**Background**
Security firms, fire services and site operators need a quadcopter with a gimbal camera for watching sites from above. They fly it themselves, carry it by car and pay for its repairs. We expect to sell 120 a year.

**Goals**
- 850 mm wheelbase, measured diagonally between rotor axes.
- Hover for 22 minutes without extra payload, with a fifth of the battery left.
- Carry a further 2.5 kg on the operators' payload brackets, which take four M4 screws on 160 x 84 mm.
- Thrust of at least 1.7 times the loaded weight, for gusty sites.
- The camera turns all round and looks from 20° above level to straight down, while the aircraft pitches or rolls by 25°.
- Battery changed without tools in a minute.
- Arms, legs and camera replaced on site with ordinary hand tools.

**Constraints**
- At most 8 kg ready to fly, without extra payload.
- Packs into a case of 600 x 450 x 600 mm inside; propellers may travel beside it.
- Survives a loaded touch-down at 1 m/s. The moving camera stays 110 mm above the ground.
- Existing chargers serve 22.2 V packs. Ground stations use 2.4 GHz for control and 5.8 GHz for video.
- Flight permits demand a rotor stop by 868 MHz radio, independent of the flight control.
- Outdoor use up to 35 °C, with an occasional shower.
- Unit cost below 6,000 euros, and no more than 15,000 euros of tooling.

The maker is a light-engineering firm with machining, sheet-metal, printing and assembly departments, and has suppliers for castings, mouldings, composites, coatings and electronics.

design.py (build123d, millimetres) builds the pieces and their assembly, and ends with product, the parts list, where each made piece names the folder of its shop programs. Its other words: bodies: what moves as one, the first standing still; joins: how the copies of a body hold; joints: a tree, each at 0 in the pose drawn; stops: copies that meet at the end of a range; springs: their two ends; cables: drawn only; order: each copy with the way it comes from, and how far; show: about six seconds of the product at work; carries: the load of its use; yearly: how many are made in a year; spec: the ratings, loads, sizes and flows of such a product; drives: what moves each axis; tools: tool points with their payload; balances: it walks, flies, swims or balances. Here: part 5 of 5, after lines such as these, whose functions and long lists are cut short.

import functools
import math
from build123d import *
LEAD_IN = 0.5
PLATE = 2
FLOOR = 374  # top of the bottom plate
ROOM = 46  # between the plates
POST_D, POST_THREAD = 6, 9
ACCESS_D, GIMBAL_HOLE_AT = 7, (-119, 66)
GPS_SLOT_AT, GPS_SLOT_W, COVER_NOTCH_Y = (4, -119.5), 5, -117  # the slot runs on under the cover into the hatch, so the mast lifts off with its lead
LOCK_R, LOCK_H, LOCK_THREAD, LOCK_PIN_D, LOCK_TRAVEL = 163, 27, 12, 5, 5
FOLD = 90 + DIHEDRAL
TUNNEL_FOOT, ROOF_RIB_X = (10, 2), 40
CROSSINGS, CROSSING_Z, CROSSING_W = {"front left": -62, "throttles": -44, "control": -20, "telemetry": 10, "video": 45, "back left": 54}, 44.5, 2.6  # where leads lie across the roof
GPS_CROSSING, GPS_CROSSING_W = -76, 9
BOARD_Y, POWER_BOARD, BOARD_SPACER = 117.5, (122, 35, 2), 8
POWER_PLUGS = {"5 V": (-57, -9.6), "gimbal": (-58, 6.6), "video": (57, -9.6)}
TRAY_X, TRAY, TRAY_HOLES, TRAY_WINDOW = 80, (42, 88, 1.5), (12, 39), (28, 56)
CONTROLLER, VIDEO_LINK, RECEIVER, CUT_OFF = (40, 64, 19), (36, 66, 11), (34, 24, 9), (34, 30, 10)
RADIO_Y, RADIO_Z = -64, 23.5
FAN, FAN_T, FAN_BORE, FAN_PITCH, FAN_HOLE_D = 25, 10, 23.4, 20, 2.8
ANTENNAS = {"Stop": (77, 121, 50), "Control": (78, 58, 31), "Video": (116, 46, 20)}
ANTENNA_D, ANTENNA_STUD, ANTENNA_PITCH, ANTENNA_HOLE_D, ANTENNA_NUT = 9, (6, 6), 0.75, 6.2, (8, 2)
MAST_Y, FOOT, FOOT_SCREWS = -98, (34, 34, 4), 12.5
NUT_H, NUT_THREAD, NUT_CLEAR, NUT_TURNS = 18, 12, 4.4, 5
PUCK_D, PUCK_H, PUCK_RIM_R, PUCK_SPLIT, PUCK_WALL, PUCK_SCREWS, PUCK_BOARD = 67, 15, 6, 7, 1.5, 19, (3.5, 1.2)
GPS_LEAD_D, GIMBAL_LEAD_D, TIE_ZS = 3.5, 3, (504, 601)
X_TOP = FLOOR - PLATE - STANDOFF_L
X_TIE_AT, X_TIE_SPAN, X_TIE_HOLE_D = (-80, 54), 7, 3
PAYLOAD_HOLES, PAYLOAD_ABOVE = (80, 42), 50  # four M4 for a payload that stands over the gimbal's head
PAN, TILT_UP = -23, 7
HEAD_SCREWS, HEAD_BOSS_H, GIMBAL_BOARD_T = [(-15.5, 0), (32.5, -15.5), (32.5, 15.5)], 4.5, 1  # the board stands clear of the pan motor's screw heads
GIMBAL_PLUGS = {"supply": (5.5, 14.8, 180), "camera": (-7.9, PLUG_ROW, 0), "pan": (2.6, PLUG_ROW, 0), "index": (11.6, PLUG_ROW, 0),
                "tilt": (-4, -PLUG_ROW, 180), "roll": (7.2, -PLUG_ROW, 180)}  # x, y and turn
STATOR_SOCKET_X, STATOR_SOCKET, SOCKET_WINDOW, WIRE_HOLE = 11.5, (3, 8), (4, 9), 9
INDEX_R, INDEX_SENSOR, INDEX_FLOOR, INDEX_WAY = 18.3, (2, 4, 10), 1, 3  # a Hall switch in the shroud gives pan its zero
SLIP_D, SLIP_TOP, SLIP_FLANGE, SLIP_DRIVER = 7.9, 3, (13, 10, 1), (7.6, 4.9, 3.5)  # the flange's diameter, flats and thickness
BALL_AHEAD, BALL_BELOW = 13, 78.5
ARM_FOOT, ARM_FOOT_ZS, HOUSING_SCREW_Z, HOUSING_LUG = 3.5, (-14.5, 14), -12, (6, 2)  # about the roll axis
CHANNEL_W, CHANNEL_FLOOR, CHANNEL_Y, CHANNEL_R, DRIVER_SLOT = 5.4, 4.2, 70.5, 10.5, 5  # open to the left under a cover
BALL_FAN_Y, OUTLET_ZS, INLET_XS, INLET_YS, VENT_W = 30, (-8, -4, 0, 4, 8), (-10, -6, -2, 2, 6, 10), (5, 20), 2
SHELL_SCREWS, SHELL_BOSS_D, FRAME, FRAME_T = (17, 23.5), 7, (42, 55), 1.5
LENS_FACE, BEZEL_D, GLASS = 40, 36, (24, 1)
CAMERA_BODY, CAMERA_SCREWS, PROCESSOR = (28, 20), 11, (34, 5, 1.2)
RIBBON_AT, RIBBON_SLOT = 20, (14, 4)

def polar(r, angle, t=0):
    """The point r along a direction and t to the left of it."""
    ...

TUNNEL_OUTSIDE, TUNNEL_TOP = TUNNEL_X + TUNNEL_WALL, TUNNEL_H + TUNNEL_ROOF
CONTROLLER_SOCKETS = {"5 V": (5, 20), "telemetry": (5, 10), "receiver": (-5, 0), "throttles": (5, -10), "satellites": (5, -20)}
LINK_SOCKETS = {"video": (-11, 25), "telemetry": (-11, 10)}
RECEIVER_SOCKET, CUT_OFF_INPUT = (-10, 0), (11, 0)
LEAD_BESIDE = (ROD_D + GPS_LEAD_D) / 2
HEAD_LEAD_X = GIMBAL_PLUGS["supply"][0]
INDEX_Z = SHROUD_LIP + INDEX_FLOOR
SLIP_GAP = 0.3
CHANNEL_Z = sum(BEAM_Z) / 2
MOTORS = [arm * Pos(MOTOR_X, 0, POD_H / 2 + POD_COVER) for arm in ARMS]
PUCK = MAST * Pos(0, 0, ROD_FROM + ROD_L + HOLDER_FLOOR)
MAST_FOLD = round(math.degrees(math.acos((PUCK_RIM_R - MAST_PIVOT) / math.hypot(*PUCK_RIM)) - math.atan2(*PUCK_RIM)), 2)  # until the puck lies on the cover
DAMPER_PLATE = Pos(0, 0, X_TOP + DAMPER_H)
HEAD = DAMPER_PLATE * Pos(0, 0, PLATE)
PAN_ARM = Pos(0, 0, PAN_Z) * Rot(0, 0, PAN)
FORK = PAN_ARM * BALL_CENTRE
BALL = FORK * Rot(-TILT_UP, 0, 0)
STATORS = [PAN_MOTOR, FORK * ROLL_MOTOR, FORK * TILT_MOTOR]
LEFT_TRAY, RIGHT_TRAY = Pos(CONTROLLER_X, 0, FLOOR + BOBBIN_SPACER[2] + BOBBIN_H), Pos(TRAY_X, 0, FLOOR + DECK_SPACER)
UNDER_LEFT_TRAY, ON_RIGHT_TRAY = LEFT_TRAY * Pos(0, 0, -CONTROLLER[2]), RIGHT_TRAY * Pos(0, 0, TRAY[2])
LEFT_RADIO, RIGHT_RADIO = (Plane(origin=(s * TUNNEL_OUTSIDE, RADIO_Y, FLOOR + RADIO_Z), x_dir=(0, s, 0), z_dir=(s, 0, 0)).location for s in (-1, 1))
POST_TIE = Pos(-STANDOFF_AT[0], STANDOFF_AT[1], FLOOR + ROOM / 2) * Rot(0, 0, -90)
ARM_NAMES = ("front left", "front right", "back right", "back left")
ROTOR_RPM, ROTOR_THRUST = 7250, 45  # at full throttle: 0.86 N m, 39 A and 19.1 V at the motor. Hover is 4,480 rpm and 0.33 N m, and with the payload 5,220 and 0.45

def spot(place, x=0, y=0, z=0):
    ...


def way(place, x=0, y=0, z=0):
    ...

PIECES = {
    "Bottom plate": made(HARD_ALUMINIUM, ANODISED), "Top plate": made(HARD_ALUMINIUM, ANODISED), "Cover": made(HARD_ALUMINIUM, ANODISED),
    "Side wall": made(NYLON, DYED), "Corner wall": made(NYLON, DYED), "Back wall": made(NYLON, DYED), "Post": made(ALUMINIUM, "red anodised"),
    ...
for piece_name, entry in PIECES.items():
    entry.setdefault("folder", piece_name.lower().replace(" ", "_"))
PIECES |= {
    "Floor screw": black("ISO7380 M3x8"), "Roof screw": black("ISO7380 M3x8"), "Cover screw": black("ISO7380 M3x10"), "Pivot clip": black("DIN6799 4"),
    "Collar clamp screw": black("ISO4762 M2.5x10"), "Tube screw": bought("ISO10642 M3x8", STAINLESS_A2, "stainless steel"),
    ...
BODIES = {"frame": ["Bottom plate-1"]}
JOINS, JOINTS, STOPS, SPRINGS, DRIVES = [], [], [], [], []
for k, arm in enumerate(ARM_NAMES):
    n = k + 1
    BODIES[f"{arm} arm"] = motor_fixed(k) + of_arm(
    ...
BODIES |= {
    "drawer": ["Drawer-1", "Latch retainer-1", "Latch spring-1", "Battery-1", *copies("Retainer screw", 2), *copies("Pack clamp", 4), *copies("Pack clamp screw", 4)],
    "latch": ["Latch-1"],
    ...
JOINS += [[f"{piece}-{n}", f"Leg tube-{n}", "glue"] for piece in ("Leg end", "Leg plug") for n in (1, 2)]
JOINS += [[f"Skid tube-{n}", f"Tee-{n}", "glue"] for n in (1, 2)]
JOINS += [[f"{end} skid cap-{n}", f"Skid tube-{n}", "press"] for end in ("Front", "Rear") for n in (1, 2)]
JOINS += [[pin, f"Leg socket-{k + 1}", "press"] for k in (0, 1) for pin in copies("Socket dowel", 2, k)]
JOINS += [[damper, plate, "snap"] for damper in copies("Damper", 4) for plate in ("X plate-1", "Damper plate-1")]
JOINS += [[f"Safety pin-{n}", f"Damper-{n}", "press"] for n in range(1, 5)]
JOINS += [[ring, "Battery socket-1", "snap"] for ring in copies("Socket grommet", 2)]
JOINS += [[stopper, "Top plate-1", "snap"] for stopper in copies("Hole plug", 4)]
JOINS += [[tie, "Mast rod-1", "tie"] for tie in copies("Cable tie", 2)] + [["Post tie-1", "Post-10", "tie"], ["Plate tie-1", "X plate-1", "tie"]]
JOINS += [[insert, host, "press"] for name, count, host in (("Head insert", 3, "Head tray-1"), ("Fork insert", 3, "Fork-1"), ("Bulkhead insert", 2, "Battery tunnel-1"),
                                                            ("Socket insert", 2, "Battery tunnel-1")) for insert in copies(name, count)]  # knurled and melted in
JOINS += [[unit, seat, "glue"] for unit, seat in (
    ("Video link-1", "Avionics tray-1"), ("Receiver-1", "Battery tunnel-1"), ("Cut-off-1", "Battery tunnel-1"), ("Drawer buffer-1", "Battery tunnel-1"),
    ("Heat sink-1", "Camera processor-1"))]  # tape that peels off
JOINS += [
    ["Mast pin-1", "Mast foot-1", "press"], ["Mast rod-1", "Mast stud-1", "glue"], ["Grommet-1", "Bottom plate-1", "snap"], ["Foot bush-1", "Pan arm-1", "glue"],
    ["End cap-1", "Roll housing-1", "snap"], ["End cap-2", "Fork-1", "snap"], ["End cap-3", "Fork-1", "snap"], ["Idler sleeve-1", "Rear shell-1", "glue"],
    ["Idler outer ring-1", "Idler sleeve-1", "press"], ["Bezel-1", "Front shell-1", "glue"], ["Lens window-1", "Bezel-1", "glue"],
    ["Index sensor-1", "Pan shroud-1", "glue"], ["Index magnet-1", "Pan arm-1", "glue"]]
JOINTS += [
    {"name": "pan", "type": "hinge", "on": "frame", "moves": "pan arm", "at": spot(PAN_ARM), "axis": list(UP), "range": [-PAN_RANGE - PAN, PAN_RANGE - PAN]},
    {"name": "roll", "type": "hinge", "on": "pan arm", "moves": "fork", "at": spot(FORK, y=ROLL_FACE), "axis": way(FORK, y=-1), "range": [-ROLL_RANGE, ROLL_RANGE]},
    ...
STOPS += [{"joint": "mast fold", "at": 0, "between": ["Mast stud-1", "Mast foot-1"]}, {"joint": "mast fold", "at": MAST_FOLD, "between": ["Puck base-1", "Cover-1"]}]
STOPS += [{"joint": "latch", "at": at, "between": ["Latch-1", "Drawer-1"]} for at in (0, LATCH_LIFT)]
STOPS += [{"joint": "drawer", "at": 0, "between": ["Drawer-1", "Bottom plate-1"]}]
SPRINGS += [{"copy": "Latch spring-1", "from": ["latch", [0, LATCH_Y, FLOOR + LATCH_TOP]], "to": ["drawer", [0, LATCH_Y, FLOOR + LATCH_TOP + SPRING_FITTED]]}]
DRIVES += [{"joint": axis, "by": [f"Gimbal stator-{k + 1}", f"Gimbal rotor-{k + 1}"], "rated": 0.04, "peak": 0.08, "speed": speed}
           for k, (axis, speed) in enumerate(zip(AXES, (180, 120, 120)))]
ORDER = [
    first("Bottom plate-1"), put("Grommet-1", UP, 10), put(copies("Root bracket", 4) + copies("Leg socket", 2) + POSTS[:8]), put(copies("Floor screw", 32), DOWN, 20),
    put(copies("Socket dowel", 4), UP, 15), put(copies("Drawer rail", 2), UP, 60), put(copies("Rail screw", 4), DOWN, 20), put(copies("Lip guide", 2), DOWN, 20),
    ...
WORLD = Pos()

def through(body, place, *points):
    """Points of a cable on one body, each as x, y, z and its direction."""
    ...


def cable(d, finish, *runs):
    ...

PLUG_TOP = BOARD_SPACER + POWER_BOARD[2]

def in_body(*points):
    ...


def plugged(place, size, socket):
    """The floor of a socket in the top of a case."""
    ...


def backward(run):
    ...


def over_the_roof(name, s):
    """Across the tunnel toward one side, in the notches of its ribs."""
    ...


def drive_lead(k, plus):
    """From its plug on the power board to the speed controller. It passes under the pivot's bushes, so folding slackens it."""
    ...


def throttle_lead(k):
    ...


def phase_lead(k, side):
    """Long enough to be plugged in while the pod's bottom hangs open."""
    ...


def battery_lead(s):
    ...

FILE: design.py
def from_gimbal_board(plug, x, y, pins=0):
    """Sideways out of a plug, from the pins that lie so far along it, and down through the board's slot."""
    *centre, turn = GIMBAL_PLUGS[plug]
    px, py = (a + b for a, b in zip(centre, polar(pins, turn, -2.6)))
    return through("frame", HEAD, (px, py, HEAD_BOSS_H + GIMBAL_BOARD_T + 1.6, *polar(1, turn - 90), 0.5), (x, y, HEAD_BOSS_H, 0, 0, -1))


def into_the_slip_ring(plug, x, y, pins=0):
    return from_gimbal_board(plug, x, y, pins) + through("frame", DAMPER_PLATE, (x, y, SLIP_TOP, 0, 0, -1))


def down_the_pan_arm(x, beside):
    """From the slip ring, along the arm's channel, into the room behind the roll motor."""
    z, y = CHANNEL_Z + beside, CHANNEL_Y + beside
    return through("pan arm", PAN_ARM, (x, beside, LEAD_IN - SLIP_GAP - SLIP_DRIVER[2], 0, 0, -1), (x, 7, z, 0, 1, 0), (x, CHANNEL_Y - CHANNEL_R, z, 0, 1, 0),
                   (x, y, CHANNEL_Z - CHANNEL_R, 0, 0, -1), (x, y, ARM_FOOT_ZS[1] - BALL_BELOW, 0, 0, -1))


def through_the_fork(s, z):
    """On through the roll motor's shaft and one arm of the fork into its drum."""
    x = s * 0.9
    return (through("pan arm", FORK, (x, CHANNEL_Y + BALL_AHEAD + 0.6, 6, 0, 0, -1), (x, 78, z, 0, -1, 0))
            + through("fork", FORK, (x, 58.5, z, 0, -1, 0), (s * 7, 52.8, z, s, 0, 0), (s * 12, 52.6, z, s, 0, 0), (s * 42.3, 39.8, z, s, -1, 0), (s * 55.5, 16, z, s * 0.1, -1, 0)))


def motor_leads(s, finish):
    """To each gimbal motor: the three phases on one side, the Hall sensors on the other."""
    t, pins = 0.85 * s, 2.5 * s
    socket = lambda body, k: through(body, STATORS[k], (STATOR_SOCKET_X, t, -2, 0, 0, 1), (STATOR_SOCKET_X, t, 2.5, 0, 0, 1))
    runs = [from_gimbal_board("pan", STATOR_SOCKET_X - 2.5 + t, 0, pins) + socket("frame", 0),
            into_the_slip_ring("roll", 2.4, t, -pins),
            down_the_pan_arm(t, -1.2) + through("pan arm", FORK, (5.5, 84.5, 3 + t, 0.8, 0, -0.6)) + socket("pan arm", 1),
            into_the_slip_ring("tilt", 0.7, t, pins),
            down_the_pan_arm(1, 0.65 + t) + through_the_fork(1, t) + socket("fork", 2)[1:]]
    return [cable(1.2, finish, run) for run in runs]


def camera_ribbon(s):
    """From the processor to the camera module: the sensor's above, the zoom and focus motors' below."""
    return cable(0.4, "orange plastic", through("ball", BALL, (0, FRAME_T + PROCESSOR[1] + 0.6, s * PROCESSOR[0] / 2, 0, 0, s), (0, FRAME_T / 2, s * RIBBON_AT, 0, -1, 0),
                                                (0, -7, s * CAMERA_BODY[0] / 2, 0, 0, -s)))


def antenna_lead(link, s, *runs):
    """Coaxial, from a radio down into the stud of its right or left antenna."""
    x, y, _ = ANTENNAS[link]
    top = ANTENNA_STUD[1] - PLATE
    return cable(1.2, "grey plastic", *runs, in_body((s * x, y, top + 3, 0, 0, -1), (s * x, y, top, 0, 0, -1)))


def from_cut_off(z):
    """Out of its rear end, and along the tunnel's wall behind the video link's tray."""
    return in_body((56, RADIO_Y + CUT_OFF[0] / 2, z, 0, 1, 0), (55.5, 44, z, 0, 1, 0))


MAST_LEAD_Y = MAST_Y - LEAD_BESIDE
PUCK_LEAD_Z = PUCK.position.Z + PUCK_SPLIT


def from_power_board(name, z):
    x, y = POWER_PLUGS[name]
    return in_body((x, BOARD_Y + y, PLUG_TOP, 0, 0, 1), (x, BOARD_Y + y, z - 9, 0, 0, 1), (x, BOARD_Y + y - 9, z, 0, -1, 0))


def at_controller(name):
    """Up through the tray's window; the slack above it leaves the controller free on its bobbins."""
    socket = CONTROLLER_SOCKETS[name]
    return plugged(UNDER_LEFT_TRAY, CONTROLLER, socket) + through("frame", LEFT_TRAY, (*socket, TRAY[2] + 2, 0, 0, 1))


def at_link(name):
    return plugged(ON_RIGHT_TRAY, VIDEO_LINK, LINK_SOCKETS[name])


# 22.2 V, 160 A: battery -> battery socket -> two 8 AWG leads -> power board -> four XT60 plugs and 14 AWG pairs -> speed controllers (60 A) -> three phase leads -> rotor motors
#   Full throttle takes 37 A a motor from the pack, and each controller's limit is 40 A; the board is laid out for 4 x 40 A
# 22.2 V behind three fuses on the power board, so that no fault of the payload reaches the flight controller:
#   3 A -> the 5 V converter alone; 3 A -> the 12 V converter; 1 A -> video link (0.35 A) -> bay fan
# 12 V, 3 A: power board -> gimbal board -> pan motor, and through the slip ring -> roll and tilt motors (3 x 0.8 A peak), and the camera with its fan (0.4 A)
# 5 V, 3 A: power board -> flight controller -> receiver, satellite receiver and compass (1 A together)
# Only the battery, drive and phase leads are single cores; each other lead has its supply and return among 2 to 7 cores, and is drawn as one
# The gimbal's leads come on the slip ring with their plugs, which pass the shafts; the pan arm's channel and the fork's ducts take them from the side
# Signals: the power board passes the flight controller's commands on to the gimbal lead, and the camera's video from it to the video link
# Pan's index sensor has its own plug on the gimbal board, with 3.3 V, return and signal
# Radio: cut-off (868 MHz), receiver (2.4 GHz) and video link (5.8 GHz) each have two coaxial leads, to a right and a left antenna
# Telemetry: a serial lead joins the flight controller and the video link, both ways
# Stop: the throttle signals pass from the flight controller through the cut-off, which has its own cell and radio; pulling the drawer isolates the battery
CABLES = [
    battery_lead(1), battery_lead(-1), *(drive_lead(k, plus) for k in range(4) for plus in (0, 1)), *(throttle_lead(k) for k in range(4)),
    *(phase_lead(k, side) for k in range(4) for side in (-1, 0, 1)),
    cable(2.4, "red plastic", from_power_board("5 V", 24), in_body((-57, 66, 23, -0.1, -1, 0), (-72, 45, 28, -0.5, -1, 0.4), (-79, 28, 33, -0.1, -1, 0)),
          backward(at_controller("5 V"))),
    cable(2.4, "black plastic", from_power_board("video", 24), in_body((59, 72, 24, 0.1, -1, 0), (71, 48, 32, 0.2, -1, 0.5), (69, 33, 39, 0, -1, 0)), backward(at_link("video"))),
    cable(2, "blue plastic", at_controller("telemetry"), over_the_roof("telemetry", 1), in_body((69, CROSSINGS["telemetry"], 35, 0, 0, -1)), backward(at_link("telemetry"))),
    cable(2.4, "white plastic", at_controller("throttles"), in_body((-72, -19, 36, 0.4, -1, 0.3), (-69, -33, 41, 0.1, -1, 0.4)), over_the_roof("throttles", 1), in_body((70, -47, 33, 0, -0.3, -1)),
          backward(plugged(RIGHT_RADIO, CUT_OFF, CUT_OFF_INPUT))),
    cable(2, "grey plastic", plugged(LEFT_RADIO, RECEIVER, RECEIVER_SOCKET), in_body((-86, -40, 29, -0.5, 1, 0.3), (-89.5, -9, 33, 0, 1, 0)), backward(at_controller("receiver"))),
    cable(1.2, "red plastic", through("frame", ON_RIGHT_TRAY, (VIDEO_LINK[0] / 2, 0, 4, 1, 0, 0)), in_body((105, 0, 17, 0, 0, -1), (TRAY_X + FAN / 2, 0, FAN_T - 2, -1, 0, 0))),

    cable(GPS_LEAD_D, "black rubber",
          through("mast", WORLD, (0, MAST_Y - 25, PUCK_LEAD_Z, 0, -1, 0), (0, MAST_Y - 38, PUCK_LEAD_Z, 0, -1, 0), (0, MAST_Y - 48.5, PUCK_LEAD_Z - 10.5, 0, 0, -1),
                  (0, MAST_Y - 36, PUCK_LEAD_Z - 20, 0, 1, 0.15), (0, MAST_Y - 15, PUCK_LEAD_Z - 17.5, 0, 1, 0), (0, MAST_LEAD_Y, TIE_ZS[1], 0, 0, -1),
                  (3, MAST_LEAD_Y - 1, 550, 0, 0, -1), (0, MAST_LEAD_Y, TIE_ZS[0], -0.05, 0, -1)),
          in_body((-5, MAST_Y - 45, 78, 0, 0, -1), (*GPS_SLOT_AT, ROOM + 3.5, 0.05, 0.7, -0.7), (4, -109, 45.2, 0, 1, 0), (4, -90, 45.2, 0, 1, 0),  # the bow is the fold's slack
                  (-10, GPS_CROSSING, 45.2, -1, 0, 0), (-ROOF_RIB_X - 12, GPS_CROSSING, 45.2, -1, 0, 0), (-77, -54, 44, -0.3, 1, -0.1), (-79.5, -33, 39, 0, 1, -0.3)),
          backward(at_controller("satellites"))),
    cable(GIMBAL_LEAD_D, "black rubber", from_power_board("gimbal", 29), in_body((-58, 86, 30, 0, -1, 0.1), (-84, 50, 42, -1, -0.2, 0), (-104, 53, 42, -1, 0.5, -0.1)),
          through("frame", POST_TIE, (0, -(POST_D + GIMBAL_LEAD_D) / 2, 0, 0, 0, -1)),
          through("frame", WORLD, (*GIMBAL_HOLE_AT, FLOOR - 1, 0, 0, -1), (-117, 71, 352, 0.3, 0.15, -1), (-110, 72, 325, 0, 0, -1), (-110, 72, X_TOP + 15, 0, 0, -1),
                  (-97, 68, X_TOP + 1.7, 1, -0.8, 0), (*X_TIE_AT, X_TOP + 1.6, 1, 0, 0), (-45, 53, X_TOP + 1.7, 1, -0.1, 0), (-4, 46, X_TOP + 12, 1, -0.3, 0.8)),
          through("frame", HEAD, *((HEAD_LEAD_X, y, HEAD_BOSS_H + GIMBAL_BOARD_T + 1.6, 0, -1, 0) for y in (27, 17)))),
    antenna_lead("Stop", 1, from_cut_off(28), in_body((64, 76, 20, 0, 1, -0.3), (62.5, 96, 16, 0.1, 1, 0), (72, 115, 14, 0.7, 0.7, 0))),
    antenna_lead("Stop", -1, from_cut_off(17), in_body((56, 80, 10, 0, 1, -0.2), (54, 98, 3, -0.2, 1, 0), (40, 117, 3, -1, 0, 0), (-52, 117, 3, -1, 0, 0), (-65, 119, 5, -1, 0.1, 0.6),
                                                       (-72.5, 120.5, 11, -1, 0.1, 0))),
    antenna_lead("Control", 1, in_body((-57, RADIO_Y + RECEIVER[0] / 2, 31, 0, 1, 0), (-62, -31, 33, -0.4, 1, 0.4), (-65, -22, 41, 0.2, 0.5, 1)), over_the_roof("control", 1),
                 in_body((80, -8, 42, 0.4, 1, -0.1), (82, 36, 38, 0, 1, -0.3), (79, 55, 20, -0.1, 0.4, -1))),
    antenna_lead("Control", -1, in_body((-TUNNEL_OUTSIDE - RECEIVER[2], -68, RADIO_Z + 4, -1, 0, 0), (-84, -52, 35, -0.8, 0.8, 0.3), (-96, -30, 38, 0, 1, 0), (-95, 28, 37, 0.2, 1, -0.1),
                                        (-81, 53, 20, 0.4, 0.6, -1))),
    antenna_lead("Video", 1, in_body((TRAY_X + VIDEO_LINK[0] / 2, 28, 27, 1, 0.4, 0), (113, 42, 19, 0.5, 0.6, -0.8))),
    antenna_lead("Video", -1, in_body((TRAY_X - 4, VIDEO_LINK[1] / 2, 28, 0, 1, 0), (73, 43, 36, -0.4, 0.3, 1)), over_the_roof("video", -1),
                 in_body((-85, 44, 34, -1, 0, -0.4), (-111, 45.5, 18, -0.7, 0, -0.7))),
    cable(1, "blue plastic", from_gimbal_board("index", STATOR_SOCKET_X + 1, 0),
          through("frame", DAMPER_PLATE, (INDEX_R - 2.8, 0, 1, 1, 0, -1), (INDEX_R, 0, INDEX_Z + INDEX_SENSOR[2], 0, 0, -1))),
    *motor_leads(1, "black plastic"), *motor_leads(-1, "white plastic"),
    cable(1.6, "grey plastic", into_the_slip_ring("camera", -1.2, 0)),
    cable(1.6, "grey plastic", down_the_pan_arm(-0.9, 0.6), through_the_fork(-1, 0), through("fork", FORK, (-46, 0, 0, 1, 0, 0)),
          through("ball", BALL, (-27, 0, 0, 1, 0, 0), (-22, 5, 0, 0.3, 1, 0), (-16.5, 9.5, 0, 1, 0, 0))),
    cable(1.2, "red plastic", through("ball", BALL, (15, FRAME_T + sum(PROCESSOR[1:]), 0, 0, 1, 0), (17, 20, 0, 0, 1, 0), (FAN / 2, BALL_FAN_Y - 4, 0, -1, 0, 0))),
    camera_ribbon(1), camera_ribbon(-1),
]


def all_arms(joint, value):
    return {f"{arm} {joint}": value for arm in ARM_NAMES}


def flying(turns, **gimbal):
    return all_arms("rotor", 360 * turns) | gimbal


SHOW = [{"move": flying(2), "seconds": 0.7}, {"move": flying(6, pan=-PAN + 75, tilt=TILT_UP + 35), "seconds": 1, "steady": True},
        {"move": flying(11, pan=-PAN - 75, roll=25, tilt=TILT_UP + 20), "seconds": 1.3, "steady": True},
        {"move": flying(15, pan=-PAN, roll=-25, tilt=TILT_UP + 90), "seconds": 1, "steady": True}, {"move": flying(17, pan=0, roll=0, tilt=0), "seconds": 0.8},
        {"move": all_arms("lock", LOCK_TRAVEL) | {"mast nut": 360 * NUT_TURNS}, "seconds": 0.3}, {"move": all_arms("fold", FOLD) | {"mast fold": MAST_FOLD}, "seconds": 0.9},
        {"move": all_arms("fold", 0) | {"mast fold": 0}, "seconds": 0.8}, {"move": all_arms("lock", 0) | {"mast nut": 0}, "seconds": 0.2}]


product = {
    "name": "Surveillance quadcopter with gimbal camera",
    "yearly": 120,
    "pieces": PIECES, "bodies": BODIES, "joins": JOINS, "joints": JOINTS, "stops": STOPS, "springs": SPRINGS, "drives": DRIVES, "cables": CABLES, "order": ORDER,
    "balances": True,
    # With its rated 2.5 kg on the X plate it takes off at 9.5 kg, and the four rotors give 1.9 times that weight
    "tools": [{"on": "X plate-1", "at": [0, 0, X_TOP + PAYLOAD_ABOVE], "payload_kg": 2.5}, {"on": "Camera module-1", "at": spot(BALL, y=-LENS_FACE), "payload_kg": 0}],
    "show": SHOW,
    "carries": [{"on": ["X plate-1"], "newtons": 25}],
    "spec": {
        "grams": 6100,
        "volts": 22.2, "watts": 770, "run_hours": 0.37,
        "loads": [{"on": f"Motor base-{k + 1}", "newtons": ROTOR_THRUST, "way": way(MOTORS[k], z=1), "at": spot(MOTORS[k])} for k in range(4)],
    },
}
